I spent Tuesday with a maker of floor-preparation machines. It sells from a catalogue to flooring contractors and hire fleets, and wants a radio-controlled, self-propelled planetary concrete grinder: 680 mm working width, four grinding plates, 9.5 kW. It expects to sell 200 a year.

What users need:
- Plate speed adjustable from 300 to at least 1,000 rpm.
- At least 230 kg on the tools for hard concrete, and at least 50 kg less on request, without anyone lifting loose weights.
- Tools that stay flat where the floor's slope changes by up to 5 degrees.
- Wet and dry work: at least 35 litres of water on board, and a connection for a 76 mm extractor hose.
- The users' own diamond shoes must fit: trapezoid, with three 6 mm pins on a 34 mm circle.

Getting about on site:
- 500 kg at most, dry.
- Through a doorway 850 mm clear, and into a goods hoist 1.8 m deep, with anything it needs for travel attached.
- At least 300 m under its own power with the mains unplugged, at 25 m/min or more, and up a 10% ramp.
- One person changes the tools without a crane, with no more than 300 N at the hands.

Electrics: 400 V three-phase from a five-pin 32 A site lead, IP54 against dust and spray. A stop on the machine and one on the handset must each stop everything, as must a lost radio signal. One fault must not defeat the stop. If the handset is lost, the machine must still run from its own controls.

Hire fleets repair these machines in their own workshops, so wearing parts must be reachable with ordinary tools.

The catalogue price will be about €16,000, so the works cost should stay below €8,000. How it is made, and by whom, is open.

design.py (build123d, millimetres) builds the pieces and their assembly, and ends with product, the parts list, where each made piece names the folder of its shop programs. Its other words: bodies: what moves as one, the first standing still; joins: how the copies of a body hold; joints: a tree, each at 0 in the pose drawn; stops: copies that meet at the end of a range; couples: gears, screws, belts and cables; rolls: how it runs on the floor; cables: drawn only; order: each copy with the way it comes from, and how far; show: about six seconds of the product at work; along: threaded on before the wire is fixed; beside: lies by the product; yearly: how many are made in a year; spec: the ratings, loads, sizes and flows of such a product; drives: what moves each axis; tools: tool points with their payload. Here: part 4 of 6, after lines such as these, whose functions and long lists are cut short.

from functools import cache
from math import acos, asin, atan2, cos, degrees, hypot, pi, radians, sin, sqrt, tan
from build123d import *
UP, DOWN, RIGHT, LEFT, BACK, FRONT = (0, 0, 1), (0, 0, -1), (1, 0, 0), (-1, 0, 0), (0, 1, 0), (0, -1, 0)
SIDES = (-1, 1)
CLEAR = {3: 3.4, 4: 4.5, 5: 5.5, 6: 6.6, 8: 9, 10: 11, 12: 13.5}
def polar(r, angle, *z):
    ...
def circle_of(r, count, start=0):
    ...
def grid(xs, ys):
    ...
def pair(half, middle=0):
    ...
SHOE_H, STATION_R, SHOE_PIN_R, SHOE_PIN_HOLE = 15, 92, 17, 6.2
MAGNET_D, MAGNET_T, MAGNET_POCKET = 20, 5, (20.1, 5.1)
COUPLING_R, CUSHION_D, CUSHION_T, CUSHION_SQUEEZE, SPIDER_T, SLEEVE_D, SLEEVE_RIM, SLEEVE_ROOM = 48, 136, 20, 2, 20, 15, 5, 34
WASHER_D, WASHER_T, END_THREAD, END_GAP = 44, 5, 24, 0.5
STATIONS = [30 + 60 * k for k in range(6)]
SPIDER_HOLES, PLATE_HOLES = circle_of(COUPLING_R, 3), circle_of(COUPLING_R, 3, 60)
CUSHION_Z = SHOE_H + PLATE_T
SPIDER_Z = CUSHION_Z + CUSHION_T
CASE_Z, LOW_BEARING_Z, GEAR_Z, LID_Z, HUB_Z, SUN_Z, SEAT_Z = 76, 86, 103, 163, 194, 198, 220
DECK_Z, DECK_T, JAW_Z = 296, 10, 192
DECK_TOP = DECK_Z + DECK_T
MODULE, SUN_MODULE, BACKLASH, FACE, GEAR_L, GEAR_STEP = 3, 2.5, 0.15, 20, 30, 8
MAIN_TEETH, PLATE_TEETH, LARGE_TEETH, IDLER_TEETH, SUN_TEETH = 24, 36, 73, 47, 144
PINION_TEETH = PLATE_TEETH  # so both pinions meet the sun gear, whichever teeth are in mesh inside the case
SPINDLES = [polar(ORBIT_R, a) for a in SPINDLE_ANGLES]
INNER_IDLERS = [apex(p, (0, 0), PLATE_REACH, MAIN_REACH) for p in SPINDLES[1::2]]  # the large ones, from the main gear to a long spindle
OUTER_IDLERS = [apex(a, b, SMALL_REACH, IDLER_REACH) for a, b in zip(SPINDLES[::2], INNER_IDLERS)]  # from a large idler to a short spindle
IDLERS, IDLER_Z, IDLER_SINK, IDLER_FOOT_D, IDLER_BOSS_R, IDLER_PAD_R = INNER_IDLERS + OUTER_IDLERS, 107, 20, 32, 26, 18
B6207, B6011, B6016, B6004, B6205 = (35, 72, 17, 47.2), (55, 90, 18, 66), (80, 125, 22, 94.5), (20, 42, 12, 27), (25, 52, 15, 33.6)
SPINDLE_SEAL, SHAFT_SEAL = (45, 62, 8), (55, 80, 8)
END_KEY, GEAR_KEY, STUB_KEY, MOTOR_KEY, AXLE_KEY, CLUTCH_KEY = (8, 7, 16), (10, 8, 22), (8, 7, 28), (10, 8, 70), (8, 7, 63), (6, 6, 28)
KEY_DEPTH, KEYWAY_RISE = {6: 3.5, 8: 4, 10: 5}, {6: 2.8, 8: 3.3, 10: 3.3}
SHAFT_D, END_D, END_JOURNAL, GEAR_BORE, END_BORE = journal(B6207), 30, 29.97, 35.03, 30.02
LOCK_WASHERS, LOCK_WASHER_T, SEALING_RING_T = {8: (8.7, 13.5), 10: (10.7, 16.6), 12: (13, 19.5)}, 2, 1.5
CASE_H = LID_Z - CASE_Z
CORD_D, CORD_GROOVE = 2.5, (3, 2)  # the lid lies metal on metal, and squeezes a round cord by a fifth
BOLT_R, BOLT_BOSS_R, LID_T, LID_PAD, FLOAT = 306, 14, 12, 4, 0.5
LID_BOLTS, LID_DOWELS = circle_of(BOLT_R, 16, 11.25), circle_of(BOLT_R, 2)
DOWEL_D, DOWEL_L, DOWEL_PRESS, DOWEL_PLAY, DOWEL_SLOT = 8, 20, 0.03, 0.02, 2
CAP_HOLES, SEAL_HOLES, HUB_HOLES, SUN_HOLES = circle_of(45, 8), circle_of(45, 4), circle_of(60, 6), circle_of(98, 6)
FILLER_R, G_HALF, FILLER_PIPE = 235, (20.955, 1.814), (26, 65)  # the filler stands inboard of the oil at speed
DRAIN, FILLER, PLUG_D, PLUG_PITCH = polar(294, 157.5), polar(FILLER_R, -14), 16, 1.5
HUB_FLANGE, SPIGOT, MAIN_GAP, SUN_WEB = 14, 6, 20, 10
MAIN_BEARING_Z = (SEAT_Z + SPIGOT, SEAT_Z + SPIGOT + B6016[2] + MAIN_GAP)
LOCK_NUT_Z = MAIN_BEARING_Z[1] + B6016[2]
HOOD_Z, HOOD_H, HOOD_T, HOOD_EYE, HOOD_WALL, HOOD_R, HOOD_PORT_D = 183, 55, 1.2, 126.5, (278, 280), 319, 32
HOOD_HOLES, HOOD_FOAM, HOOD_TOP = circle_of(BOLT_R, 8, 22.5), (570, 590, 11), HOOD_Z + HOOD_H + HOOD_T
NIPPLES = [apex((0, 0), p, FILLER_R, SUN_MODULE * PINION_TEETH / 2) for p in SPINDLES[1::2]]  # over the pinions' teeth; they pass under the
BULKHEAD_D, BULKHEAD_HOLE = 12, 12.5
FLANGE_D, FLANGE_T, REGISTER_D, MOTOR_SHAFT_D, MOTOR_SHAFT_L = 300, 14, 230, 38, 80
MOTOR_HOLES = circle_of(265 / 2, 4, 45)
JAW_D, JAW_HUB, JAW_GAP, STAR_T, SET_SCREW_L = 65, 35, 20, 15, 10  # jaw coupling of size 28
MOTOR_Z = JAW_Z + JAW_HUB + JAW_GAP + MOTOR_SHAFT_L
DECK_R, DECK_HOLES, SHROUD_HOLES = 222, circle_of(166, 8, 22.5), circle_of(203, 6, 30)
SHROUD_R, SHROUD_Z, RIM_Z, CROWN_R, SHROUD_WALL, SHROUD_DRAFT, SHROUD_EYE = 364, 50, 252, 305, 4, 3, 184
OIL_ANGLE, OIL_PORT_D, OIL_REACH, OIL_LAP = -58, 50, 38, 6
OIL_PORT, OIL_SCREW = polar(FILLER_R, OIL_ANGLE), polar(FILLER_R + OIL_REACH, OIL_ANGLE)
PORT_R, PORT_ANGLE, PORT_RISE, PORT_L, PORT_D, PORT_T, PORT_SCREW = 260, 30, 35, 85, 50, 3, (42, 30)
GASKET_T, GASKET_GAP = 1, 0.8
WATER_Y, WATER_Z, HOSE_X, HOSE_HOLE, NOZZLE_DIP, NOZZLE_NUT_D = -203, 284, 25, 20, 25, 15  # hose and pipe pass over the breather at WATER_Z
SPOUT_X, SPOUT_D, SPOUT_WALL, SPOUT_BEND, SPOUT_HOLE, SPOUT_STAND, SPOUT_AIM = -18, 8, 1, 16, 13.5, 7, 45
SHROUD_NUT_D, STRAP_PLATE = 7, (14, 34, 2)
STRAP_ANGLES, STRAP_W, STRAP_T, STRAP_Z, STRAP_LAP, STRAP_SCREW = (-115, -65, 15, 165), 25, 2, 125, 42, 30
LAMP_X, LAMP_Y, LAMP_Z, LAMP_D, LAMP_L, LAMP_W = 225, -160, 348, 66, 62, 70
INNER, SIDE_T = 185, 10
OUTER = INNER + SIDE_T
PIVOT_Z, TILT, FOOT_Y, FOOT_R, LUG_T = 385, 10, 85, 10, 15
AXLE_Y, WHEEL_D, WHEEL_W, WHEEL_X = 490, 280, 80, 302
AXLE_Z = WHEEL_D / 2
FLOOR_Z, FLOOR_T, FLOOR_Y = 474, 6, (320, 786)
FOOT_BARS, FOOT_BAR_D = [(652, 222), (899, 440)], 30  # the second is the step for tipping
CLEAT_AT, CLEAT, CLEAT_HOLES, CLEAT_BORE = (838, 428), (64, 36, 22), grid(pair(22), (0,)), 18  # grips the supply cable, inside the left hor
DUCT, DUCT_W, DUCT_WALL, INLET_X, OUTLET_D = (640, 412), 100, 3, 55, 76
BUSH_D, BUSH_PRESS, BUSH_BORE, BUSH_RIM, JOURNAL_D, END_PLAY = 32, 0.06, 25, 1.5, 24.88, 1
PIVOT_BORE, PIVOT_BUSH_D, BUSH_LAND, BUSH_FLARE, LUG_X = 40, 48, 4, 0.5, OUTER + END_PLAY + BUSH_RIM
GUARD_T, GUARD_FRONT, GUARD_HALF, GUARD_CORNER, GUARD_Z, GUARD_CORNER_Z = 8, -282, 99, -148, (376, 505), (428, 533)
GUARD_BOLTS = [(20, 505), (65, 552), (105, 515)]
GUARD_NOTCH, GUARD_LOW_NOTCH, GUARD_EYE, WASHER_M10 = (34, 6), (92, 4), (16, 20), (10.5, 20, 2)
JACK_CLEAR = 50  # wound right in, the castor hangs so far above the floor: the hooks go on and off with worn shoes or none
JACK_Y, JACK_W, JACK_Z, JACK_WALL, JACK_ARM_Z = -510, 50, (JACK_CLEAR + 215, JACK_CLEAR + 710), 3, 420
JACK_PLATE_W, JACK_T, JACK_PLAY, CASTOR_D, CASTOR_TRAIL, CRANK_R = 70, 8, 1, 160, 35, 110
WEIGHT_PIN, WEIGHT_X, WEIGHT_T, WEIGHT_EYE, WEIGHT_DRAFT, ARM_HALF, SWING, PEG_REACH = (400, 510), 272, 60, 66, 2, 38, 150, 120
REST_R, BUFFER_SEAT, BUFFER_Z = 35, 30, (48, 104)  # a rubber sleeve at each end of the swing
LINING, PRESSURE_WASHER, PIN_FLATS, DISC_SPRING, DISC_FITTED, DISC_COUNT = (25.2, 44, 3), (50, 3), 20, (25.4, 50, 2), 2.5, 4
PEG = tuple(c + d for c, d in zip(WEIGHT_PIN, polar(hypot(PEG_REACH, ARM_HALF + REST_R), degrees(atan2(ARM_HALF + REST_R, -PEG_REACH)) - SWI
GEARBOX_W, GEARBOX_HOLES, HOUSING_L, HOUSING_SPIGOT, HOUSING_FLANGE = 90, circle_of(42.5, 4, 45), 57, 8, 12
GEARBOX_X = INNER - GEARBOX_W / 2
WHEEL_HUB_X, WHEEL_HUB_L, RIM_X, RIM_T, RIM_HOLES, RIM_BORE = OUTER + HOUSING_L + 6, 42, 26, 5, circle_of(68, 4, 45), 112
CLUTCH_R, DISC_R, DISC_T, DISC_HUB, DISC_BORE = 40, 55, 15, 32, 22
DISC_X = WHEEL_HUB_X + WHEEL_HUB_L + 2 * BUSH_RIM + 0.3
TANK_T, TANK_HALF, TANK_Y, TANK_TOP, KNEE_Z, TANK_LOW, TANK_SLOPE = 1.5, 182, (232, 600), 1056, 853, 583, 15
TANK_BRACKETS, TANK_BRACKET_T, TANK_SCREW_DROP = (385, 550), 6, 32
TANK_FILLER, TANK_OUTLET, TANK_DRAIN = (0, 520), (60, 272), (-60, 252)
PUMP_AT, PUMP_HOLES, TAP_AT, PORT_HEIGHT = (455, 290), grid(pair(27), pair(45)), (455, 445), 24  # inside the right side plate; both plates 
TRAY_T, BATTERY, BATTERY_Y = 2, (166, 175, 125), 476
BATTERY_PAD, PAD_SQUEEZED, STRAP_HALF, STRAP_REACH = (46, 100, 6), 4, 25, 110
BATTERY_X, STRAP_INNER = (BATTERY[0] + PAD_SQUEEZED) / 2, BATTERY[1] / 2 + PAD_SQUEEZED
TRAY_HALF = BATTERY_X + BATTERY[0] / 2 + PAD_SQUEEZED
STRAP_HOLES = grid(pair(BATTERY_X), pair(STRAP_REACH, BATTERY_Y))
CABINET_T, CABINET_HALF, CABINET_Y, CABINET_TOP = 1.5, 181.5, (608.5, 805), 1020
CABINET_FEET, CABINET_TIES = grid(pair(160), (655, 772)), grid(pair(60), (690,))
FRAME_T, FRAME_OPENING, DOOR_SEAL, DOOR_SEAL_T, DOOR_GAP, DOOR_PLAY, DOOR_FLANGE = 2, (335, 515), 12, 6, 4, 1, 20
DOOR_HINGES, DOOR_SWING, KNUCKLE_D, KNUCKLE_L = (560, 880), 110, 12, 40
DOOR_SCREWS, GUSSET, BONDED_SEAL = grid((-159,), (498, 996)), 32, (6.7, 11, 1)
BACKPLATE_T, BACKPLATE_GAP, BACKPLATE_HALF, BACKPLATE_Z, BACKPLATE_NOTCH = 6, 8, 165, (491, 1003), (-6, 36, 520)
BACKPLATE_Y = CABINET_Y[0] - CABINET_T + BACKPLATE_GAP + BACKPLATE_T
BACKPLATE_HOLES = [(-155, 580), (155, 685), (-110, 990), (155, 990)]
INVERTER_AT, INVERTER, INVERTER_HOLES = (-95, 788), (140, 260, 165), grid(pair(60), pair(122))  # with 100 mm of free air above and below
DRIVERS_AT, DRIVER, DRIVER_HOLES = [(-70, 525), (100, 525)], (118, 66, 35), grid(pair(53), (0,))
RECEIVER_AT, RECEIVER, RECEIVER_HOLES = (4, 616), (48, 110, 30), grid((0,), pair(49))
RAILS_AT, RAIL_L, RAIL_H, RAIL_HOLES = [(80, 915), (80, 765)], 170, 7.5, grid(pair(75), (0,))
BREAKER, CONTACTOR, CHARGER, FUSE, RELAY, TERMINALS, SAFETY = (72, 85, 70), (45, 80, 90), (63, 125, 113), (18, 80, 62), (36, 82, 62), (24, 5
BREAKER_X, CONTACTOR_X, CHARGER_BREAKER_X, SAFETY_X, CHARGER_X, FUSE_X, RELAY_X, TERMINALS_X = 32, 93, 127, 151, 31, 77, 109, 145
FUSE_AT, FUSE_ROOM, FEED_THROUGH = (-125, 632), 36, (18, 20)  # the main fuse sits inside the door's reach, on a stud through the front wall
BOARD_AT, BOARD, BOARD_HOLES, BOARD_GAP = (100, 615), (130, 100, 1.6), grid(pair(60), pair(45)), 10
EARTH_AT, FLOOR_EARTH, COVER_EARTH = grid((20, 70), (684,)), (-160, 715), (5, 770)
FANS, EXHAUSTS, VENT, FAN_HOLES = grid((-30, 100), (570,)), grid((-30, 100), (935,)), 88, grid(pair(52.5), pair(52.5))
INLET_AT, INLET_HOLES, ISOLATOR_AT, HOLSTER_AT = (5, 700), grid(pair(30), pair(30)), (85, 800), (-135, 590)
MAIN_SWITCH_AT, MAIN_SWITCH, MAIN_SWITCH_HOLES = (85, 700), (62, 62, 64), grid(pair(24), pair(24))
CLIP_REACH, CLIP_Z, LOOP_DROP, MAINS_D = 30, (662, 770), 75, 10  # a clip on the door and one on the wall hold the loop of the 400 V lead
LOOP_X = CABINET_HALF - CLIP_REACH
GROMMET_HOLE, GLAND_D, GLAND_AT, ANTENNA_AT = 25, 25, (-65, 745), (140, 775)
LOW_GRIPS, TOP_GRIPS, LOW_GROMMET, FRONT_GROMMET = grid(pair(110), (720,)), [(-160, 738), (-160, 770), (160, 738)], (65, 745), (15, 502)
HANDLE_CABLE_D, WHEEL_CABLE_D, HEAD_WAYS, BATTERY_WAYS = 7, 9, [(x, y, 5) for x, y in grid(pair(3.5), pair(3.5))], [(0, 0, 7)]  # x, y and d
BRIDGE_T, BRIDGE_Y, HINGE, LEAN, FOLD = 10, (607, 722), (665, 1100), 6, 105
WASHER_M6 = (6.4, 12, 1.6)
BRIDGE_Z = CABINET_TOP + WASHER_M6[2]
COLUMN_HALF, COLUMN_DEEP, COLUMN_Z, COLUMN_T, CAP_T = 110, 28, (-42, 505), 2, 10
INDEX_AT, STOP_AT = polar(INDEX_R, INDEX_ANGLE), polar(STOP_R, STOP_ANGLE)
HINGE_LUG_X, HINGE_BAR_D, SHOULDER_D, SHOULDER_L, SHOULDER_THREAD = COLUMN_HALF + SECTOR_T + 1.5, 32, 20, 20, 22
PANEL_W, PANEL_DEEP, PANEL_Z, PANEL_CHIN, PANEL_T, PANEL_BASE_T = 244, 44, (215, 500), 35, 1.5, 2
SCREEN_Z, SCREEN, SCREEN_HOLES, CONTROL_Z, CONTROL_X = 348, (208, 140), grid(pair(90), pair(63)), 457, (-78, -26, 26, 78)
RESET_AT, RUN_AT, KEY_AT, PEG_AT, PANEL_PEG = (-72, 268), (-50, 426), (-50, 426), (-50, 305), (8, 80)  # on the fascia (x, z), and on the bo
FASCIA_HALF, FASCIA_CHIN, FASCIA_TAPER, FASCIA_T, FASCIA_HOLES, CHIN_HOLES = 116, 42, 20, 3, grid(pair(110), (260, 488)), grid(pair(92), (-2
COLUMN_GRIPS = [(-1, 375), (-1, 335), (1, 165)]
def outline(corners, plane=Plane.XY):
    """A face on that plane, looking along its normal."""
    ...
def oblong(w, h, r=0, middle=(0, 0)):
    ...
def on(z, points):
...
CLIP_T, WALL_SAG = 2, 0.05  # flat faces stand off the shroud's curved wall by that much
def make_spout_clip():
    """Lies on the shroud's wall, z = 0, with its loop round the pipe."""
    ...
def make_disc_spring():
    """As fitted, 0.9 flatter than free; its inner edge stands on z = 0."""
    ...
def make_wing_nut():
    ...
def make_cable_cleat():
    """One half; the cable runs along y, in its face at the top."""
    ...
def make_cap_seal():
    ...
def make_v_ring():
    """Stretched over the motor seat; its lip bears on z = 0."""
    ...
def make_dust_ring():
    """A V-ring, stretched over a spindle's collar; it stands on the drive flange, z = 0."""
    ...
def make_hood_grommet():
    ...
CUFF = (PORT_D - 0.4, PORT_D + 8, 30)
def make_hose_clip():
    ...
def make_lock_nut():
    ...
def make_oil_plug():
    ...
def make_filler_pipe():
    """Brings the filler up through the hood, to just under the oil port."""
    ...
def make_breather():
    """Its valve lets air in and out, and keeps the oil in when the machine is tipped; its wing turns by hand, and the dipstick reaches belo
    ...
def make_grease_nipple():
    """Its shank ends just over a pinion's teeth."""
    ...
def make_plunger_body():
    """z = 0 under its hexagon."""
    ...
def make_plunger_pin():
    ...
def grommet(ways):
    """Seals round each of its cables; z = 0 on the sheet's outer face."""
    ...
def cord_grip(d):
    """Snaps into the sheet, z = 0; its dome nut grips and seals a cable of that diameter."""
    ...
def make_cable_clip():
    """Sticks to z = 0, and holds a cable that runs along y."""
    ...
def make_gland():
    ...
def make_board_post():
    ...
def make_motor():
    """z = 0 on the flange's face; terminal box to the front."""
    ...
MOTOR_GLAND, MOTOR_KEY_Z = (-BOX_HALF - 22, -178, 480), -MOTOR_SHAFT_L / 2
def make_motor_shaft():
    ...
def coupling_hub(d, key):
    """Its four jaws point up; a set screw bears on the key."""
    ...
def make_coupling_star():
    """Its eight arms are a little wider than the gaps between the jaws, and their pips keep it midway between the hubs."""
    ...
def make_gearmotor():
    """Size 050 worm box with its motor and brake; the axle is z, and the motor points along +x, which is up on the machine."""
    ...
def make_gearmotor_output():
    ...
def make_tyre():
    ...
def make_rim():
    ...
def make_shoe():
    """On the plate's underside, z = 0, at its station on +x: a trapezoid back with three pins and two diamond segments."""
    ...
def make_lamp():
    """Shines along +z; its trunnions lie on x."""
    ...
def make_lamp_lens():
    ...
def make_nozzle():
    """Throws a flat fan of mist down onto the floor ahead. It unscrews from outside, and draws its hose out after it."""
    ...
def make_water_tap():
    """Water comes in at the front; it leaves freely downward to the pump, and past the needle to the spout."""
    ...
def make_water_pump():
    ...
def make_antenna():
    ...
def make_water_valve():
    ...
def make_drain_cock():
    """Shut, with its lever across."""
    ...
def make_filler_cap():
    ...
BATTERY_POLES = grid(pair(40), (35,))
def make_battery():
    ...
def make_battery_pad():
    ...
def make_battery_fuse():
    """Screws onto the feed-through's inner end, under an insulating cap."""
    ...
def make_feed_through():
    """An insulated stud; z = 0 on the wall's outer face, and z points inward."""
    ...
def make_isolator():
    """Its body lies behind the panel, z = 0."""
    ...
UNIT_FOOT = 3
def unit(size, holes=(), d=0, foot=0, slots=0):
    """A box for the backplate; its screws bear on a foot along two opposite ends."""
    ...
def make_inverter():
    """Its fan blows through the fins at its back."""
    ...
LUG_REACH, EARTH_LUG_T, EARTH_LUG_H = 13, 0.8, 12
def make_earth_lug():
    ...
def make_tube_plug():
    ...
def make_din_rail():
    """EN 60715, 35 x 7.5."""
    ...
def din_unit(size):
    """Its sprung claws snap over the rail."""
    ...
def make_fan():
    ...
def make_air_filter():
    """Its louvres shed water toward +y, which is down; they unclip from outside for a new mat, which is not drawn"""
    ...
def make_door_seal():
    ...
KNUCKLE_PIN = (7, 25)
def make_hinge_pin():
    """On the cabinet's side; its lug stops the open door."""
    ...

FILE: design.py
def make_hinge_socket():
    """On the door's flange."""
    with BuildPart() as part:
        add([rod((0, 0, 0), UP, KNUCKLE_D, KNUCKLE_L), block((-KNUCKLE_D / 2, 0), (0, 12), (0, KNUCKLE_L))])
        drill([(0, 0, 0)], KNUCKLE_PIN[0] + 0.3, KNUCKLE_PIN[1] + 2, UP)
    return part.part


def make_main_switch():
    """Its body lies behind the door, z = 0, and its shaft enters the handle."""
    with BuildPart() as part:
        extrude(outline(oblong(*MAIN_SWITCH[:2], 4)), -MAIN_SWITCH[2])
        add(block(pair(3), pair(3), (0, 14)))
        drill(on(0, MAIN_SWITCH_HOLES), 4, 10)
    return part.part


def make_switch_handle():
    """Takes a padlock at off."""
    with BuildPart() as part:
        extrude(outline(oblong(64, 64, 5)), SWITCH_PLATE_T)
        add([turned([(0, 0), (23, 0), (22, 20, 2), (0, 20)]), block(pair(6), pair(22), (20, 36))])
        add(block(pair(3.1), pair(3.1), (0, 14)), mode=Mode.SUBTRACT)
        drill([(-6, -12, 28)], 8, 12, RIGHT)
        drill(on(0, MAIN_SWITCH_HOLES), CLEAR[4], SWITCH_PLATE_T, UP)
    return part.part


def make_mains_inlet():
    """IEC 60309 appliance inlet, 3P+N+E, 32 A."""
    with BuildPart() as part:
        extrude(outline(oblong(76, 76, 6)), INLET_FLANGE)
        add(turned([(0, -24), (27, -24), (27, 0), (32, 0), (32, 62, -1), (28.5, 62), (28.5, 16), (0, 16)]))
        add([rod((x, y, 16), UP, 6, 38) for x, y in circle_of(15, 5, 90)])
        drill(on(0, INLET_HOLES), CLEAR[5], INLET_FLANGE, UP)
    return part.part


def make_screen():
    with BuildPart() as part:
        extrude(outline(oblong(*SCREEN, 5)), 8)
        extrude(outline(oblong(SCREEN[0] - 28, SCREEN[1] - 28, 3)), -30)
        add(block(pair(78), pair(46), (7, 8)), mode=Mode.SUBTRACT)
        drill(on(0, SCREEN_HOLES), 4, 6.5, UP)
    return part.part


def control(crown, grip=0):
    """A 22 mm panel control; z = 0 on the panel."""
    with BuildPart() as part:
        add(turned([(0, -38), (10, -38), (10, -12), (11, -12), (11, 0), (14.5, 0), (14.5, 5, -1), *crown]))
        if grip:
            add(block(pair(3), pair(12), (5, grip)))
    return part.part


def make_reset_button():
    """z = 0 on the panel."""
    return turned_piece([(0, -20), (5, -20), (5, -10), (BULKHEAD_D / 2, -10), (BULKHEAD_D / 2, 0), (7.5, 0), (7.5, 2, -0.6), (4.8, 2), (4.8, 1.2), (4.4, 1.2), (4.4, 2.5, -0.4), (0, 2.5)])


def make_jack():
    """The outer tube, with its crank; z is the height above the floor."""
    top, (x, y) = JACK_Z[1], polar(CRANK_R, -90 - degrees(asin((JACK_PLATE_W / 2 - 12) / CRANK_R)))
    with BuildPart() as part:
        extrude(outline(oblong(JACK_W, JACK_W, 5), Plane.XY.offset(JACK_Z[0])), top - JACK_Z[0])
        extrude(outline(oblong(JACK_W - 5, JACK_W - 5, 2.5), Plane.XY.offset(JACK_Z[0])), top - JACK_Z[0] - 8, mode=Mode.SUBTRACT)
        add([rod((0, 0, top), UP, 24, 16), rod((0, 0, top + 9), (x, y, 0), 10, CRANK_R), Pos(x, y, top) * turned([(0, 0), (12, 0, 3), (12, 70, 6), (0, 70)])])
    return part.part

def make_jack_leg():
    """The inner tube, wound right in, with its castor."""
    tyre, axle, fork = CASTOR_D / 2, JACK_CLEAR + CASTOR_D / 2, JACK_Z[0] - 12
    with BuildPart() as part:
        extrude(outline(oblong(JACK_W - 5.1, JACK_W - 5.1, 2.5), Plane.XY.offset(fork)), JACK_Z[1] - 8 - fork)
        extrude(outline([(-30, fork), (-CASTOR_TRAIL - 20, axle - 16, 16), (20 - CASTOR_TRAIL, axle - 16, 16), (30, fork)], Plane.YZ), 28, both=True)
        add(block(pair(24), pair(CASTOR_D), (0, axle + tyre + 10)), mode=Mode.SUBTRACT)
        add(place((0, -CASTOR_TRAIL, axle), RIGHT) * turned([(0, -12), (55, -12), (60, -20), (tyre, -20, 8), (tyre, 20, 8), (60, 20), (55, 12), (0, 12)]))
        add(rod((-JACK_PLATE_W / 2, -CASTOR_TRAIL, axle), RIGHT, 18, JACK_PLATE_W))
    return part.part


def make_remote():
    w, deep, h = REMOTE
    with BuildPart() as part:
        extrude(outline(oblong(w, deep, 10)), h)
        add([rod((x, deep / 2 - 1, z), BACK, 17, 4) for x, z in grid(pair(13), range(55, 131, 25))] + [rod((0, deep / 2 - 1, 25), BACK, 24, 4), rod((0, 0, h), UP, 28, 14)])
        add(block(pair(22), (deep / 2 - 1, deep / 2), (152, 182)), mode=Mode.SUBTRACT)
    return part.part


# ================================================================ Where the copies go
def across(s, x, y, z):
    """On side s, with z pointing outward."""
    return place((s * x, y, z), (s, 0, 0))


def both(x, y, z):
    return [across(s, x, y, z) for s in SIDES]


def spots(z, points, way=UP):
    return [place(p, way) for p in on(z, points)]


def walled(y, points, way=BACK):
    return [place((x, y, z), way) for x, z in points]


def within(frames, places):
    return [frame * p for frame in frames for p in places]


def raised(frames, *levels):
    return within(frames, [Pos(0, 0, z) for z in levels])


def flipped(frames, z):
    return within(frames, [place((0, 0, z), DOWN, RIGHT)])


def keyed(frames, key, d, z):
    return within(frames, [Pos(d / 2 - KEY_DEPTH[key[0]], 0, z)])


def meshing(angle, teeth, other_teeth, start, end):
    """How far a gear at end is turned, to mesh with one at start that is turned by angle."""
    line = degrees(atan2(end[1] - start[1], end[0] - start[0]))
    return line + 180 + 180 / other_teeth - (angle - line) * teeth / other_teeth


PINION_TURN = meshing(0, SUN_TEETH, PINION_TEETH, (0, 0), SPINDLES[1])
INNER_TURN = meshing(PINION_TURN, PLATE_TEETH, LARGE_TEETH, SPINDLES[1], INNER_IDLERS[0])
SHAFT_TURN = meshing(INNER_TURN, LARGE_TEETH, MAIN_TEETH, INNER_IDLERS[0], (0, 0))
OUTER_TURN = meshing(INNER_TURN, LARGE_TEETH, IDLER_TEETH, INNER_IDLERS[0], OUTER_IDLERS[0])
PLATE_TURN = meshing(OUTER_TURN, IDLER_TEETH, MAIN_TEETH, OUTER_IDLERS[0], SPINDLES[0])
AT_PLATES = [Location(p, a) for p, a in zip(SPINDLES, (PLATE_TURN, PINION_TURN, PLATE_TURN + 180, PINION_TURN + 180))]
AT_SHORT, AT_LONG, AT_SHAFT = AT_PLATES[::2], AT_PLATES[1::2], [Rot(0, 0, SHAFT_TURN)]
AT_IDLERS = [Location(p, a) for p, a in zip(IDLERS, (INNER_TURN, INNER_TURN + 180, OUTER_TURN, OUTER_TURN + 180))]
AT_RETAINERS, AT_JAWS = spots(CASE_Z, LOW_SEATS), raised(AT_SHAFT, JAW_Z) + flipped(AT_SHAFT, JAW_Z + 2 * JAW_HUB + JAW_GAP)
JAW_KEYS = [(END_D, STUB_KEY), (MOTOR_SHAFT_D, MOTOR_KEY)]
AT_SET_SCREWS = [frame * place((d / 2 - KEY_DEPTH[key[0]] + key[1] + SET_SCREW_L, 0, JAW_HUB / 2), RIGHT) for frame, (d, key) in zip(AT_JAWS, JAW_KEYS)]
AT_6207 = raised(AT_PLATES, LOW_BEARING_Z) + raised(AT_PLATES, LID_Z) + raised(AT_SHAFT, LOW_BEARING_Z)
AT_SLEEVES = within(AT_PLATES, spots(SPIDER_Z - SLEEVE_L, SPIDER_HOLES)) + within(AT_PLATES, spots(CUSHION_Z + SLEEVE_L, PLATE_HOLES, DOWN))
AT_WHEELS, AT_WEIGHTS, AT_PIVOTS = both(0, AXLE_Y, AXLE_Z), both(0, *WEIGHT_PIN), both(0, 0, PIVOT_Z)
AT_HUBS = raised(AT_WHEELS, WHEEL_HUB_X + 0.1 + BUSH_RIM)
AT_AXLES = raised(AT_WHEELS, AXLE_X)
AT_6205 = raised(AT_WHEELS, OUTER - HOUSING_SPIGOT, AXLE_X - B6205[2])
AT_WASHERS = ([f * Pos(0, 0, z) for f, z in zip(AT_PLATES, (LID_Z + B6207[2], SEAT_Z) * 2)] + flipped(AT_SHAFT, LOW_BEARING_Z)
              + raised(AT_WEIGHTS, OUTER + EYE_END) + flipped(AT_WHEELS, GEARBOX_X - SLEEVE_HALF) + raised(AT_WHEELS, DISC_X + DISC_HUB))
AT_PILOTS = flipped(AT_PLATES, SPIDER_Z)
AT_END_BOLTS = raised(AT_WASHERS, WASHER_T) + raised(AT_PILOTS, PILOT_WEB)
AT_BUSHES = raised(AT_WEIGHTS, WEIGHT_X - WEIGHT_EYE / 2) + flipped(AT_WEIGHTS, WEIGHT_X + WEIGHT_EYE / 2) + AT_HUBS + flipped(AT_HUBS, WHEEL_HUB_L)
AT_PLUNGERS = within(AT_WHEELS, [Pos(-CLUTCH_R, 0, DISC_X + DISC_T)]) + [across(1, HINGE_LUG_X + LUG_T, HINGE[0] + INDEX_AT[0], HINGE[1] + INDEX_AT[1])]
AT_LAMPS = [place((s * LAMP_X, LAMP_Y, LAMP_Z), FRONT) for s in SIDES]
AT_PORT_SCREWS = within(PORT_SEATS, spots(0, PORT_HOLES))
AT_SHROUD_BOLTS = raised(AT_PORT_SCREWS, GASKET_GAP + PORT_T) + [Pos(*OIL_SCREW, DECK_Z + PORT_T)] + raised(STRAP_SEATS, STRAP_T + STRAP_PLATE[2])
AT_STUD_NUTS = flipped(STUD_SEATS[:1], -SHROUD_WALL - WALL_SAG - CLIP_T) + flipped(STUD_SEATS[1:], -SHROUD_WALL - WALL_SAG)
AT_DISCS = within(raised(AT_WEIGHTS, OUTER + PRESSURE_Z + PRESSURE_WASHER[1]), [place((0, 0, DISC_FITTED * (k + k % 2)), (UP, DOWN)[k % 2], RIGHT) for k in range(DISC_COUNT)])
AT_CLEAT = place((-INNER, *CLEAT_AT), RIGHT)
AT_JACK = place((-265 - JACK_CLEAR, 815 + JACK_Y, JACK_PLATE_W / 2), RIGHT, UP)  # taken off for grinding: it lies on the floor behind the wheels
AT_HANDLE = Location((0, *HINGE), (LEAN, 0, 0))
AT_PANEL, AT_FASCIA_SCREWS = AT_HANDLE * place((0, FASCIA_Y, 0), FRONT), within([AT_HANDLE], FASCIA_SEATS)
AT_CONTROLS, AT_RESET, AT_RUN = within([AT_PANEL], spots(0, grid(CONTROL_X, (CONTROL_Z,)))), AT_PANEL * Pos(*RESET_AT), AT_HANDLE * across(1, PANEL_W / 2, *RUN_AT)
AT_KEY = AT_HANDLE * across(-1, PANEL_W / 2, *KEY_AT)
AT_GRIPS = spots(CABINET_TOP, TOP_GRIPS) + [AT_HANDLE * across(s, COLUMN_HALF, 0, z) for s, z in COLUMN_GRIPS]
AT_DRAIN, AT_FILLER_RINGS = place((*DRAIN, CASE_Z), DOWN), raised(spots(LID_Z + LID_FILLER, [FILLER]), 0, SEALING_RING_T + FILLER_PIPE[1])
AT_MOUTHS = raised(within(PORT_SEATS, [PORT_AXIS]), PORT_L) + walled(DUCT[0] - DUCT_W / 2 - INLET_L, grid(pair(INLET_X), DUCT[1:]), FRONT)
AT_GUARD_SCREWS = [across(s, OUTER + GUARD_T, y, z) for s in SIDES for y, z in GUARD_BOLTS]
AT_CUSHION_SCREWS, AT_WHEEL_SCREWS = flipped(AT_SLEEVES, -SLEEVE_RIM), within(AT_HUBS, spots(RIM_X + RIM_T, RIM_HOLES))
AT_GEARBOX_GUARDS = [place((s * (INNER - GEARBOX_W), AXLE_Y, AXLE_Z), (s, 0, 0), x) for s, x in zip(SIDES, (UP, BACK))]
AT_BATTERIES = spots(TRAY_Z, grid(pair(BATTERY_X), (BATTERY_Y,)))
AT_PADS = (within(AT_BATTERIES, [Pos(0, 0, BATTERY[2] + PAD_SQUEEZED), *(place((0, s * STRAP_INNER, BATTERY[2] / 2), (0, s, 0)) for s in SIDES)])
           + both(TRAY_HALF, BATTERY_Y, TRAY_Z + BATTERY[2] / 2) + [across(-1, PAD_SQUEEZED / 2, BATTERY_Y, TRAY_Z + BATTERY[2] / 2)])
POLES = [(s * BATTERY_X + x, BATTERY_Y + y, TRAY_Z + BATTERY[2] + 6) for s in SIDES for x, y in BATTERY_POLES]
AT_OUTLETS = [under_tank(*at) * place((0, 0, 0), DOWN) for at in (TANK_OUTLET, TANK_DRAIN)]
AT_VALVE, AT_COCK = raised(AT_OUTLETS, OUTLET_BOSS[-1][1] + SEALING_RING_T)
AT_FEED_THROUGH = walled(CABINET_Y[0] - CABINET_T, [FUSE_AT])[0]
AT_TAP, AT_PUMP = across(1, INNER, *TAP_AT), place((INNER, *PUMP_AT), LEFT, FRONT)
AT_BOARD = place((BOARD_AT[0], BACKPLATE_Y + BOARD_GAP, BOARD_AT[1]), BACK)
AT_EARTH = walled(BACKPLATE_Y, EARTH_AT) + spots(CABINET_Z[0], [FLOOR_EARTH]) + walled(COVER_Y, [COVER_EARTH], FRONT)
AT_LUGS = within(AT_EARTH[:2], [Location((0, 0, 1 + k * EARTH_LUG_T), (0, 0, 180 * k)) for k in range(2)]) + raised(AT_EARTH[2:], 1)
COVER_BACK = COVER_Y + CABINET_T
AT_DOOR_SCREWS, AT_DOOR_HINGES = walled(COVER_BACK, DOOR_SCREWS), [Pos(*DOOR_AXIS, z) for z in DOOR_HINGES]
LOOP_Y = COVER_Y - CLIP_REACH - 7 * MAINS_D
AT_CLIPS = [place((LOOP_X, COVER_Y, CLIP_Z[0]), FRONT), place((CABINET_HALF, LOOP_Y, CLIP_Z[1]), LEFT)]


def on_rail(row, x):
    return place((x, BACKPLATE_Y, RAILS_AT[row][1]), BACK)


if __name__ == "__main__":
    def each(piece, places):
        return [p * piece for p in places]

    assembly = Compound(children=[
        # Gear carrier
        Pos(0, 0, CASE_Z) * make_gear_case(),  # Gear case-1
        Pos(0, 0, LID_Z - CORD_GROOVE[1] + CORD_D / 2) * make_lid_gasket(),  # Lid gasket-1
        Pos(0, 0, LID_Z) * make_case_lid(),  # Case lid-1
        *each(pin(DOWEL_D, DOWEL_L, 0.8), spots(CASE_Z + CASE_H - 11, LID_DOWELS)),  # Lid dowel
        *each(screw("ISO4762", 8, 30), spots(LID_Z + LID_T - SPOT_FACE[1], LID_BOLTS)),  # Lid screw
        AT_DRAIN * plain_ring(PLUG_D + 0.2, 20, SEALING_RING_T),  # Plug ring-1
        AT_DRAIN * Pos(0, 0, SEALING_RING_T) * make_oil_plug(),  # Oil plug-1
        *each(plain_ring(21.2, FILLER_PIPE[0], SEALING_RING_T), AT_FILLER_RINGS),  # Filler ring
        AT_FILLER_RINGS[0] * Pos(0, 0, SEALING_RING_T) * make_filler_pipe(),  # Filler pipe-1
        AT_FILLER_RINGS[1] * Pos(0, 0, SEALING_RING_T) * make_breather(),  # Breather-1
        Pos(0, 0, HOOD_Z) * make_hood(),  # Hood-1
        Pos(0, 0, HOOD_Z - HOOD_FOAM[2]) * plain_ring(*HOOD_FOAM),  # Hood seal-1
        Pos(*FILLER, HOOD_TOP) * make_hood_grommet(),  # Hood grommet-1
        *each(make_grease_nipple(), spots(HOOD_TOP, NIPPLES)),  # Grease nipple
        *each(screw("ISO4762", 6, 10), spots(HOOD_Z + HOOD_T, HOOD_HOLES)),  # Hood screw
        Pos(0, 0, CASE_Z) * make_centre_cap(),  # Centre cap-1
        *each(make_seal_carrier(), AT_RETAINERS[:4]),  # Seal carrier
        *each(make_seal_carrier_screw(), within(AT_RETAINERS[:4], spots(-CAP_T_LOW, SEAL_HOLES, DOWN))),  # Seal carrier screw
        *each(make_cap_seal(), raised(AT_RETAINERS, sum(CAP_GROOVE) / 2)),  # Cap seal
        *each(screw("ISO4017", 6, 20), spots(CASE_Z - CAP_T_LOW, CAP_HOLES, DOWN)),  # Cap screw
        Pos(0, 0, HUB_Z) * make_carrier_hub(),  # Carrier hub-1
        *each(screw("ISO4762", 8, 20), spots(HUB_Z + HUB_FLANGE - HUB_COUNTERBORE[1], HUB_HOLES)),  # Hub screw
        *each(lip_seal(*SPINDLE_SEAL), raised(AT_PLATES, CASE_Z + SEAL_FLOOR) + flipped(AT_LONG, LID_Z + LID_SEAL_TOP)),  # Spindle seal
        *each(make_dust_ring(), raised(AT_PLATES, SPIDER_Z + SPIDER_T)),  # Dust ring
        *each(lip_seal(*SHAFT_SEAL), flipped(AT_SHAFT, HUB_Z - HUB_SPIGOT)),  # Shaft seal
        *each(inner_ring(B6207), AT_6207),  # Spindle bearing inner
        *each(outer_ring(B6207), AT_6207),  # Spindle bearing outer
        Pos(0, 0, LID_Z) * inner_ring(B6011),  # Shaft bearing inner-1
        Pos(0, 0, LID_Z) * outer_ring(B6011),  # Shaft bearing outer-1
        *each(inner_ring(B6016), raised([Pos()], *MAIN_BEARING_Z)),  # Main bearing inner
        *each(outer_ring(B6016), raised([Pos()], *MAIN_BEARING_Z)),  # Main bearing outer
        Pos(0, 0, MAIN_BEARING_Z[1] - MAIN_GAP) * make_inner_spacer(),  # Inner spacer-1
        Pos(0, 0, MAIN_BEARING_Z[1] - MAIN_GAP) * make_outer_spacer(),  # Outer spacer-1
        Pos(0, 0, LOCK_NUT_Z) * make_lock_nut(),  # Hub lock nut-1
        # Gear train
        *each(make_drive_shaft(), raised(AT_SHAFT, LOW_BEARING_Z)),  # Drive shaft
        *each(make_main_gear(), raised(AT_SHAFT, GEAR_Z)),  # Main gear
        *each(parallel_key(STUB_KEY), keyed(raised(AT_SHAFT, LOW_BEARING_Z), *DRIVE_SHAFT_KEYS[1])),  # Stub key
        AT_JAWS[0] * coupling_hub(*JAW_KEYS[0]),  # Shaft coupling hub-1
        AT_JAWS[1] * coupling_hub(*JAW_KEYS[1]),  # Motor coupling hub-1
        AT_JAWS[0] * Pos(0, 0, JAW_HUB + (JAW_GAP - STAR_T) / 2) * make_coupling_star(),  # Coupling star-1
        *each(make_set_screw(), AT_SET_SCREWS),  # Set screw
        *each(make_short_spindle(), raised(AT_SHORT, LOW_BEARING_Z)),  # Short spindle
        *each(make_long_spindle(), raised(AT_LONG, LOW_BEARING_Z)),  # Long spindle
        *each(make_main_gear(), raised(AT_SHORT, GEAR_Z)),  # Small plate gear
        *each(make_plate_gear(), raised(AT_LONG, GEAR_Z)),  # Plate gear
        *each(make_gear_spacer(), raised(AT_PLATES, GEAR_Z + GEAR_L)),  # Gear spacer
        *each(parallel_key(GEAR_KEY), keyed(AT_PLATES + AT_SHAFT, GEAR_KEY, SHAFT_D, LOW_BEARING_Z + GEAR_KEY_Z)),  # Gear key
        *each(make_pinion(), raised(AT_LONG, SEAT_Z - PINION_L)),  # Pinion
        *each(parallel_key(END_KEY), keyed(AT_PLATES, END_KEY, END_D, LOW_BEARING_Z + FLANGE_KEY_Z) + keyed(AT_LONG, END_KEY, END_D, LOW_BEARING_Z + PINION_KEY_Z)),  # End key
        *each(make_large_idler(), raised(AT_IDLERS[:2], IDLER_Z)),  # Large idler
        *each(make_idler(), raised(AT_IDLERS[2:], IDLER_Z)),  # Idler
        *each(make_idler_pin(), raised(AT_IDLERS, IDLER_Z)),  # Idler pin
        *each(make_idler_spacer(), raised(AT_IDLERS, IDLER_Z + 2 * B6004[2])),  # Idler spacer
        *each(inner_ring(B6004), raised(AT_IDLERS, IDLER_Z, IDLER_Z + B6004[2])),  # Idler bearing inner
        *each(outer_ring(B6004), raised(AT_IDLERS, IDLER_Z, IDLER_Z + B6004[2])),  # Idler bearing outer
        *each(make_end_washer(), AT_WASHERS),  # End washer
        *each(lock_washer(10), AT_END_BOLTS),  # Lock washer
        *each(screw("ISO4017", 10, 25), raised(AT_END_BOLTS, LOCK_WASHER_T)),  # End bolt
        # Tool plates
        *each(make_drive_flange(), raised(AT_PLATES, SPIDER_Z)),  # Drive flange
        *each(make_centring_pilot(), AT_PILOTS),  # Centring pilot
        *each(make_cushion(), raised(AT_PLATES, CUSHION_Z)),  # Cushion
        *each(make_cushion_sleeve(), AT_SLEEVES),  # Cushion sleeve
        *each(lock_washer(10), AT_CUSHION_SCREWS),  # Cushion washer
        *each(screw("ISO4017", 10, 35), raised(AT_CUSHION_SCREWS, LOCK_WASHER_T)),  # Cushion screw
        *each(make_tool_plate(), raised(AT_PLATES, SHOE_H)),  # Tool plate
        *each(pin(MAGNET_D, MAGNET_T, 0.2), within(AT_PLATES, spots(SHOE_H, MAGNETS))),  # Magnet
        *each(make_shoe(), within(AT_PLATES, [Location((0, 0, SHOE_H), (0, 0, a)) for a in STATIONS[::2]])),  # Diamond shoe
        # Head
        Pos(0, 0, SEAT_Z) * make_motor_seat(),  # Motor seat-1
        Pos(0, 0, HOOD_TOP) * make_v_ring(),  # V-ring-1
        Pos(0, 0, SUN_Z) * make_sun_gear(),  # Sun gear-1
        *each(screw("ISO4762", 10, 25), spots(SEAT_Z - SUN_WEB, SUN_HOLES, DOWN)),  # Sun screw
        Pos(0, 0, MOTOR_Z) * make_motor(),  # Motor-1
        *each(make_motor_shaft(), raised(AT_SHAFT, MOTOR_Z)),  # Motor shaft
        *each(parallel_key(MOTOR_KEY), keyed(AT_SHAFT, MOTOR_KEY, MOTOR_SHAFT_D, MOTOR_Z + MOTOR_KEY_Z)),  # Motor key
        *each(lock_washer(12), spots(MOTOR_Z + FLANGE_T, MOTOR_HOLES)),  # Motor washer
        *each(screw("ISO4017", 12, 35), spots(MOTOR_Z + FLANGE_T + LOCK_WASHER_T, MOTOR_HOLES)),  # Motor bolt
        Pos(0, 0, DECK_Z) * make_deck(),  # Deck-1
        *each(screw("ISO4762", 10, 25), spots(DECK_TOP, DECK_HOLES)),  # Deck screw
        *each(make_pivot_lug(), [place((x, 0, PIVOT_Z), RIGHT) for x in (-LUG_X - LUG_T, LUG_X)]),  # Pivot lug
        *each(make_pivot_bush(), raised(AT_PIVOTS, LUG_X)),  # Pivot bush
        make_shroud(),  # Shroud-1
        *each(screw("ISO4762", 5, 16), spots(DECK_TOP, SHROUD_HOLES)),  # Shroud screw
        Location((*OIL_PORT, DECK_Z), (0, 0, OIL_ANGLE)) * make_oil_cover(),  # Oil cover-1
        *each(make_port_gasket(), raised(PORT_SEATS, (GASKET_GAP - GASKET_T) / 2)),  # Port gasket
        *each(make_port_flange(), raised(PORT_SEATS, GASKET_GAP)),  # Port flange
        *each(make_port_tube(), within(PORT_SEATS, [PORT_AXIS])),  # Port tube
        *each(plain_ring(*CUFF), raised(AT_MOUTHS, -CUFF[2])),  # Hose cuff
        *each(make_hose_clip(), raised(AT_MOUTHS, -20)),  # Hose clip
        *each(screw("ISO7380", 5, 12), AT_SHROUD_BOLTS),  # Shroud bolt
        *each(press_in_nut(5, SHROUD_NUT_D), flipped(NUT_SEATS, -SHROUD_WALL - WALL_SAG)),  # Shroud nut
        NOZZLE_SEAT * make_nozzle(),  # Nozzle-1
        *each(press_in_nut(BULKHEAD_D, NOZZLE_NUT_D), flipped([NOZZLE_SEAT], -SHROUD_WALL)),  # Nozzle nut
        place((SPOUT_X, 0, 0), RIGHT) * make_spout(),  # Spout-1
        *each(make_spout_clip(), flipped(STUD_SEATS[:1], -SHROUD_WALL - WALL_SAG)),  # Spout clip
        *each(screw("ISO7380", 5, 16), STUD_SEATS),  # Skirt stud
        *each(nut(5, *NUTS[5]), AT_STUD_NUTS),  # Stud nut
        *each(nut(BULKHEAD_D, 15, 3), spots(HOOD_TOP - HOOD_T, NIPPLES, DOWN) + spots(CABINET_Z[1], [ANTENNA_AT], DOWN) + flipped([AT_RESET], -FASCIA_T)),  # Bulkhead nut
        Rot(0, 0, -92) * make_skirt(),  # Skirt-1
        *each(make_skirt_strap(), [Rot(0, 0, a) for a in STRAP_ANGLES]),  # Skirt strap
        *each(make_strap_plate(), raised(STRAP_SEATS, STRAP_T)),  # Strap plate
        *each(make_lamp_bracket(), spots(DECK_TOP, grid(pair(LAMP_X), (LAMP_Y,)))),  # Lamp bracket
        *each(make_lamp(), AT_LAMPS),  # Lamp
        *each(make_lamp_lens(), AT_LAMPS),  # Lamp lens
        *each(screw("ISO7380", 6, 12), spots(DECK_TOP + BRACKET_T, LAMP_HOLES) + within(AT_LAMPS, both(LAMP_W / 2 + BRACKET_T, 0, 0))),  # Lamp screw
        # Chassis
        *each(make_side_plate(), [place((x, 0, 0), RIGHT) for x in (-OUTER, INNER)]),  # Side plate

        Pos(0, 0, FLOOR_Z) * make_floor_plate(),  # Floor plate-1
        Pos(0, 0, BRIDGE_Z) * make_bridge(),  # Bridge-1
        *each(make_hinge_lug(), [place((x, *HINGE), RIGHT) for x in (-HINGE_LUG_X - LUG_T, HINGE_LUG_X)]),  # Hinge lug
        *each(make_foot_bar(), [place((0, *at), RIGHT) for at in FOOT_BARS]),  # Foot bar
        make_cable_tray(),  # Cable tray-1
        *each(make_tube_plug(), [p for at in FOOT_BARS for p in both(OUTER, *at)]),  # Tube plug
        *each(make_cable_cleat(), [AT_CLEAT, *flipped([AT_CLEAT], 2 * CLEAT[2])]),  # Cable cleat
        *each(screw("ISO4762", 8, 50), within([AT_CLEAT], spots(2 * CLEAT[2], CLEAT_HOLES))),  # Cleat screw
        Pos(0, *DUCT) * make_dust_duct(),  # Dust duct-1
        *each(make_duct_inlet(), walled(DUCT[0] - DUCT_W / 2, grid(pair(INLET_X), DUCT[1:]), FRONT)),  # Duct inlet
        *each(make_duct_outlet(), walled(DUCT[0] + DUCT_W / 2, [(0, DUCT[1])])),  # Duct outlet
        *each(make_weight_pin(), raised(AT_WEIGHTS, OUTER)),  # Weight pin
        *each(make_stop_peg(), both(OUTER, *PEG)),  # Stop peg
        *each(make_pivot_pin(), raised(AT_PIVOTS, OUTER)),  # Pivot pin
        *each(nut(20, *NUTS[20]), flipped(AT_PIVOTS, INNER)),  # Pivot nut
        make_guard(),  # Guard-1
        *each(plain_ring(*WASHER_M10), AT_GUARD_SCREWS),  # Guard washer
        *each(screw("ISO4762", 10, 35), raised(AT_GUARD_SCREWS, WASHER_M10[2])),  # Guard screw
        *each(nut(10, *NUTS[10]), flipped(AT_GUARD_SCREWS, -GUARD_T - SIDE_T)),  # Guard nut
        *each(make_weight(), [place((x, *WEIGHT_PIN), RIGHT) for x in pair(WEIGHT_X)]),  # Weight
        *each(make_bush(), AT_BUSHES),  # Bush
        *each(make_buffer(), raised(AT_PIVOTS + both(0, *PEG), OUTER + BUFFER_Z[0])),  # Buffer
        *each(plain_ring(*LINING), raised(AT_WEIGHTS, OUTER + EYE_START, OUTER + PRESSURE_Z - LINING[2])),  # Friction washer
        *each(make_pressure_washer(), raised(AT_WEIGHTS, OUTER + PRESSURE_Z)),  # Pressure washer
        *each(make_disc_spring(), AT_DISCS),  # Disc spring
        # Transport jack
        AT_JACK * place((0, JACK_BACK, 0), FRONT) * make_jack_plate(),  # Jack plate-1
        *each(make_jack_hook(), [AT_JACK * place((x, 0, 0), RIGHT) for x in (-JACK_W / 2 - JACK_T, JACK_W / 2)]),  # Jack hook
        AT_JACK * Pos(0, 0, JACK_ARM_Z) * make_jack_arm(),  # Jack arm-1
        AT_JACK * Pos(0, JACK_Y, 0) * make_jack(),  # Jack-1
        AT_JACK * Pos(0, JACK_Y, 0) * make_jack_leg(),  # Jack leg-1
        AT_JACK * place((0, JACK_BACK, JACK_EYE), BACK) * screw("ISO4017", 12, 40),  # Jack bolt-1
        AT_JACK * place((0, JACK_FRONT, JACK_EYE), FRONT) * make_wing_nut(),  # Jack nut-1
        # Wheel drives
        *each(make_gearmotor(), [place((x, AXLE_Y, AXLE_Z), LEFT, UP) for x in pair(GEARBOX_X)]),  # Gearmotor
        *each(make_gearbox_guard(), AT_GEARBOX_GUARDS),  # Gearbox guard
        *each(screw("ISO4762", 8, 16), within(AT_GEARBOX_GUARDS, spots(-GEARBOX_GUARD_T, GEARBOX_GUARD_HOLES, DOWN))),  # Gearbox guard screw
        *each(make_gearmotor_output(), raised(AT_WHEELS, GEARBOX_X)),  # Gearmotor output
        *each(make_axle_housing(), raised(AT_WHEELS, OUTER)),  # Axle housing
        *each(screw("ISO4762", 8, 35), within(AT_WHEELS, spots(OUTER + HOUSING_FLANGE, GEARBOX_HOLES))),  # Housing screw
        *each(inner_ring(B6205), AT_6205),  # Axle bearing inner
        *each(outer_ring(B6205), AT_6205),  # Axle bearing outer
        *each(make_axle_spacer(), raised(AT_AXLES, -B6205[2] - BEARING_SPAN)),  # Axle spacer
        *each(make_axle(), AT_AXLES),  # Axle
        *each(parallel_key(AXLE_KEY), keyed(AT_AXLES, *AXLE_KEYS[0])),  # Axle key
        *each(make_wheel_hub(), AT_HUBS),  # Wheel hub
        *each(parallel_key(CLUTCH_KEY), keyed(AT_AXLES, *AXLE_KEYS[1])),  # Clutch key
        *each(make_clutch_disc(), raised(AT_WHEELS, DISC_X)),  # Clutch disc
        *each(make_plunger_body(), AT_PLUNGERS),  # Plunger body
        *each(make_plunger_pin(), AT_PLUNGERS),  # Plunger pin
        *each(make_rim(), raised(AT_WHEELS, WHEEL_X)),  # Rim
        *each(make_tyre(), raised(AT_WHEELS, WHEEL_X)),  # Tyre
        *each(lock_washer(8), AT_WHEEL_SCREWS),  # Wheel washer
        *each(screw("ISO4762", 8, 20), raised(AT_WHEEL_SCREWS, LOCK_WASHER_T)),  # Wheel screw
        # Tank
        make_tank_front(),  # Tank front-1
        make_tank_back(),  # Tank back-1
        make_left_tank_side(),  # Left tank side-1
        make_right_tank_side(),  # Right tank side-1
        make_left_tank_shoulder(),  # Left tank shoulder-1
        make_right_tank_shoulder(),  # Right tank shoulder-1
        *each(make_tank_bracket(), [under_tank(0, y) for y in TANK_BRACKETS]),  # Tank bracket
        *each(screw("ISO7380", 6, 16), [across(s, OUTER, y, z) for s in SIDES for y, z in TANK_SCREWS]),  # Tank screw
        Pos(*TANK_FILLER, TANK_TOP + TANK_T) * make_filler_neck(),  # Filler neck-1
        Pos(*TANK_FILLER, TANK_TOP + TANK_T + 3) * make_filler_cap(),  # Filler cap-1
        *each(make_outlet_boss(), AT_OUTLETS),  # Outlet boss
        *each(plain_ring(13.4, 18, SEALING_RING_T), raised([AT_VALVE, AT_COCK], -SEALING_RING_T)),  # Valve ring
        AT_COCK * make_drain_cock(),  # Drain cock-1
        AT_VALVE * make_water_valve(),  # Water valve-1
        AT_TAP * make_water_tap(),  # Water tap-1
        AT_PUMP * make_water_pump(),  # Water pump-1
        *each(screw("ISO4762", 4, 12), within([AT_PUMP], spots(UNIT_FOOT, PUMP_HOLES))),  # Pump screw
        # Batteries and cabinet
        make_battery_tray(),  # Battery tray-1
        *each(make_battery(), AT_BATTERIES),  # Battery
        AT_FEED_THROUGH * make_feed_through(),  # Feed-through-1
        AT_FEED_THROUGH * Pos(0, 0, FEED_THROUGH[1]) * make_battery_fuse(),  # Battery fuse-1
        *each(make_battery_strap(), AT_BATTERIES),  # Battery strap
        *each(make_battery_pad(), AT_PADS),  # Battery pad
        *each(screw("ISO4762", 6, 10), spots(TRAY_Z + TRAY_T, STRAP_HOLES)),  # Strap screw
        make_cabinet(),  # Cabinet-1
        *each(make_cabinet_side(), [place((x, 0, 0), RIGHT) for x in (-CABINET_OUT, CABINET_HALF)]),  # Cabinet side
        place((0, CABINET_Y[1], 0), FRONT) * make_cabinet_frame(),  # Cabinet frame-1
        *each(plain_ring(6, STANDOFF_D[6], FRAME_T + DOOR_GAP), walled(FRAME_Y, DOOR_SCREWS)),  # Door post
        *each(make_hinge_pin(), AT_DOOR_HINGES),  # Door hinge pin
        *each(screw("ISO4762", 6, 8), spots(CABINET_Z[0], CABINET_FEET)),  # Floor screw
        *each(plain_ring(*WASHER_M6), spots(CABINET_TOP, CABINET_TIES)),  # Tie shim
        *each(clinch_nut(6, 11, 4), spots(CABINET_Z[1], CABINET_TIES, DOWN)),  # Tie nut
        *each(screw("ISO7380", 6, 20), spots(BRIDGE_Z + BRIDGE_T, CABINET_TIES)),  # Tie screw
        *each(plain_ring(6, STANDOFF_D[6], BACKPLATE_GAP), walled(CABINET_Y[0] - CABINET_T, BACKPLATE_HOLES)),  # Standoff
        *each(grommet(HEAD_WAYS), spots(FLOOR_Z, [LOW_GROMMET], DOWN)),  # Grommet
        *each(grommet(BATTERY_WAYS), walled(CABINET_Y[0] - CABINET_T, [FRONT_GROMMET], FRONT)),  # Battery grommet
        *each(cord_grip(HANDLE_CABLE_D), AT_GRIPS),  # Cord grip
        *each(cord_grip(WHEEL_CABLE_D), spots(FLOOR_Z, LOW_GRIPS, DOWN)),  # Wheel cord grip
        *each(make_gland(), spots(FLOOR_Z, [GLAND_AT], DOWN)),  # Gland
        *each(nut(GLAND_D, 30, 4), spots(CABINET_Z[0], [GLAND_AT])),  # Gland nut
        place((0, BACKPLATE_Y, 0), FRONT) * make_backplate(),  # Backplate-1
        *each(screw("ISO4762", 6, 12), walled(BACKPLATE_Y, BACKPLATE_HOLES)),  # Backplate screw
        *each(make_inverter(), walled(BACKPLATE_Y, [INVERTER_AT])),  # Inverter
        *each(unit(DRIVER, DRIVER_HOLES, 4, UNIT_FOOT), walled(BACKPLATE_Y, DRIVERS_AT)),  # Wheel driver
        *each(unit(RECEIVER, RECEIVER_HOLES, 4, UNIT_FOOT), walled(BACKPLATE_Y, [RECEIVER_AT])),  # Receiver
        *each(screw("ISO4762", 5, 8), walled(BACKPLATE_Y + UNIT_FOOT, INVERTER_SCREWS)),  # Inverter screw
        *each(screw("ISO4762", 4, 8), walled(BACKPLATE_Y + UNIT_FOOT, GEAR_SCREWS)),  # Driver screw
        *each(make_din_rail(), walled(BACKPLATE_Y, RAILS_AT)),  # DIN rail
        *each(screw("ISO7380", 5, 6), walled(BACKPLATE_Y + 1, RAIL_SCREWS)),  # Rail screw
        *each(screw("ISO7380", 5, 16), flipped(AT_EARTH[:2], -BACKPLATE_T) + flipped(AT_EARTH[2:3], -CABINET_T - FLOOR_T)),  # Earth stud
        *each(screw("ISO7380", 5, 12), flipped(AT_EARTH[3:], -CABINET_T)),  # Cover earth stud
        *each(plain_ring(5.3, 10, 1), AT_EARTH),  # Earth lock washer
        *each(make_earth_lug(), AT_LUGS),  # Earth lug
        *each(nut(5, *NUTS[5]), raised(AT_EARTH[:2], 1 + 2 * EARTH_LUG_T) + raised(AT_EARTH[2:], 1 + EARTH_LUG_T)),  # Earth nut
        on_rail(0, BREAKER_X) * din_unit(BREAKER),  # Breaker-1
        on_rail(0, CONTACTOR_X) * din_unit(CONTACTOR),  # Contactor-1
        on_rail(0, CHARGER_BREAKER_X) * din_unit(FUSE),  # Charger breaker-1
        on_rail(0, SAFETY_X) * din_unit(SAFETY),  # Safety relay-1
        on_rail(1, CHARGER_X) * din_unit(CHARGER),  # Charger-1
        on_rail(1, FUSE_X) * din_unit(FUSE),  # Control fuse-1
        on_rail(1, RELAY_X) * din_unit(RELAY),  # Drive relay-1
        on_rail(1, TERMINALS_X) * din_unit(TERMINALS),  # Terminal block-1
        *each(make_board_post(), walled(BACKPLATE_Y, BOARD_SCREWS)),  # Board post
        AT_BOARD * make_control_board(),  # Control board-1
        *each(screw("ISO4762", 3, 6), within([AT_BOARD], spots(BOARD[2], BOARD_HOLES))),  # Board screw
        make_cabinet_cover(),  # Cabinet cover-1
        *each(make_door_seal(), walled(COVER_Y, [CABINET_MIDDLE], FRONT)),  # Door seal
        *each(make_hinge_socket(), AT_DOOR_HINGES),  # Door hinge socket
        *each(plain_ring(*BONDED_SEAL), AT_DOOR_SCREWS),  # Door washer
        *each(screw("ISO7380", 6, 10), raised(AT_DOOR_SCREWS, BONDED_SEAL[2])),  # Door screw
        *each(make_fan(), walled(COVER_Y, FANS, FRONT)),  # Fan
        *each(make_air_filter(), walled(COVER_BACK, FANS + EXHAUSTS)),  # Air filter
        *each(screw("ISO4762", 4, 45), walled(COVER_BACK + FILTER_DEEP, FAN_SCREWS)),  # Fan screw
        *each(screw("ISO4762", 4, 20), walled(COVER_BACK + FILTER_DEEP, FILTER_SCREWS)),  # Filter screw
        *each(nut(4, *NUTS[4]), walled(COVER_Y - FAN_DEEP, FAN_SCREWS, FRONT) + walled(COVER_Y, FILTER_SCREWS, FRONT)),  # Fan nut
        *each(make_main_switch(), walled(COVER_Y, [MAIN_SWITCH_AT])),  # Main switch
        *each(make_switch_handle(), walled(COVER_BACK, [MAIN_SWITCH_AT])),  # Switch handle
        *each(screw("ISO7380", 4, 16), walled(COVER_BACK + SWITCH_PLATE_T, MAIN_SWITCH_SCREWS)),  # Switch screw
        *each(make_cable_clip(), AT_CLIPS),  # Cable clip
        *each(make_mains_inlet(), walled(COVER_BACK, [INLET_AT])),  # Mains inlet
        *each(screw("ISO7380", 5, 16), walled(COVER_BACK + INLET_FLANGE, INLET_SCREWS)),  # Inlet screw
        *each(nut(5, *NUTS[5]), walled(COVER_Y, INLET_SCREWS, FRONT)),  # Inlet nut
        *each(make_isolator(), walled(COVER_Y, [ISOLATOR_AT])),  # Battery isolator
        *each(make_antenna(), spots(CABINET_TOP, [ANTENNA_AT])),  # Antenna
        Pos(HOLSTER_AT[0], COVER_BACK, HOLSTER_AT[1]) * make_holster(),  # Holster-1
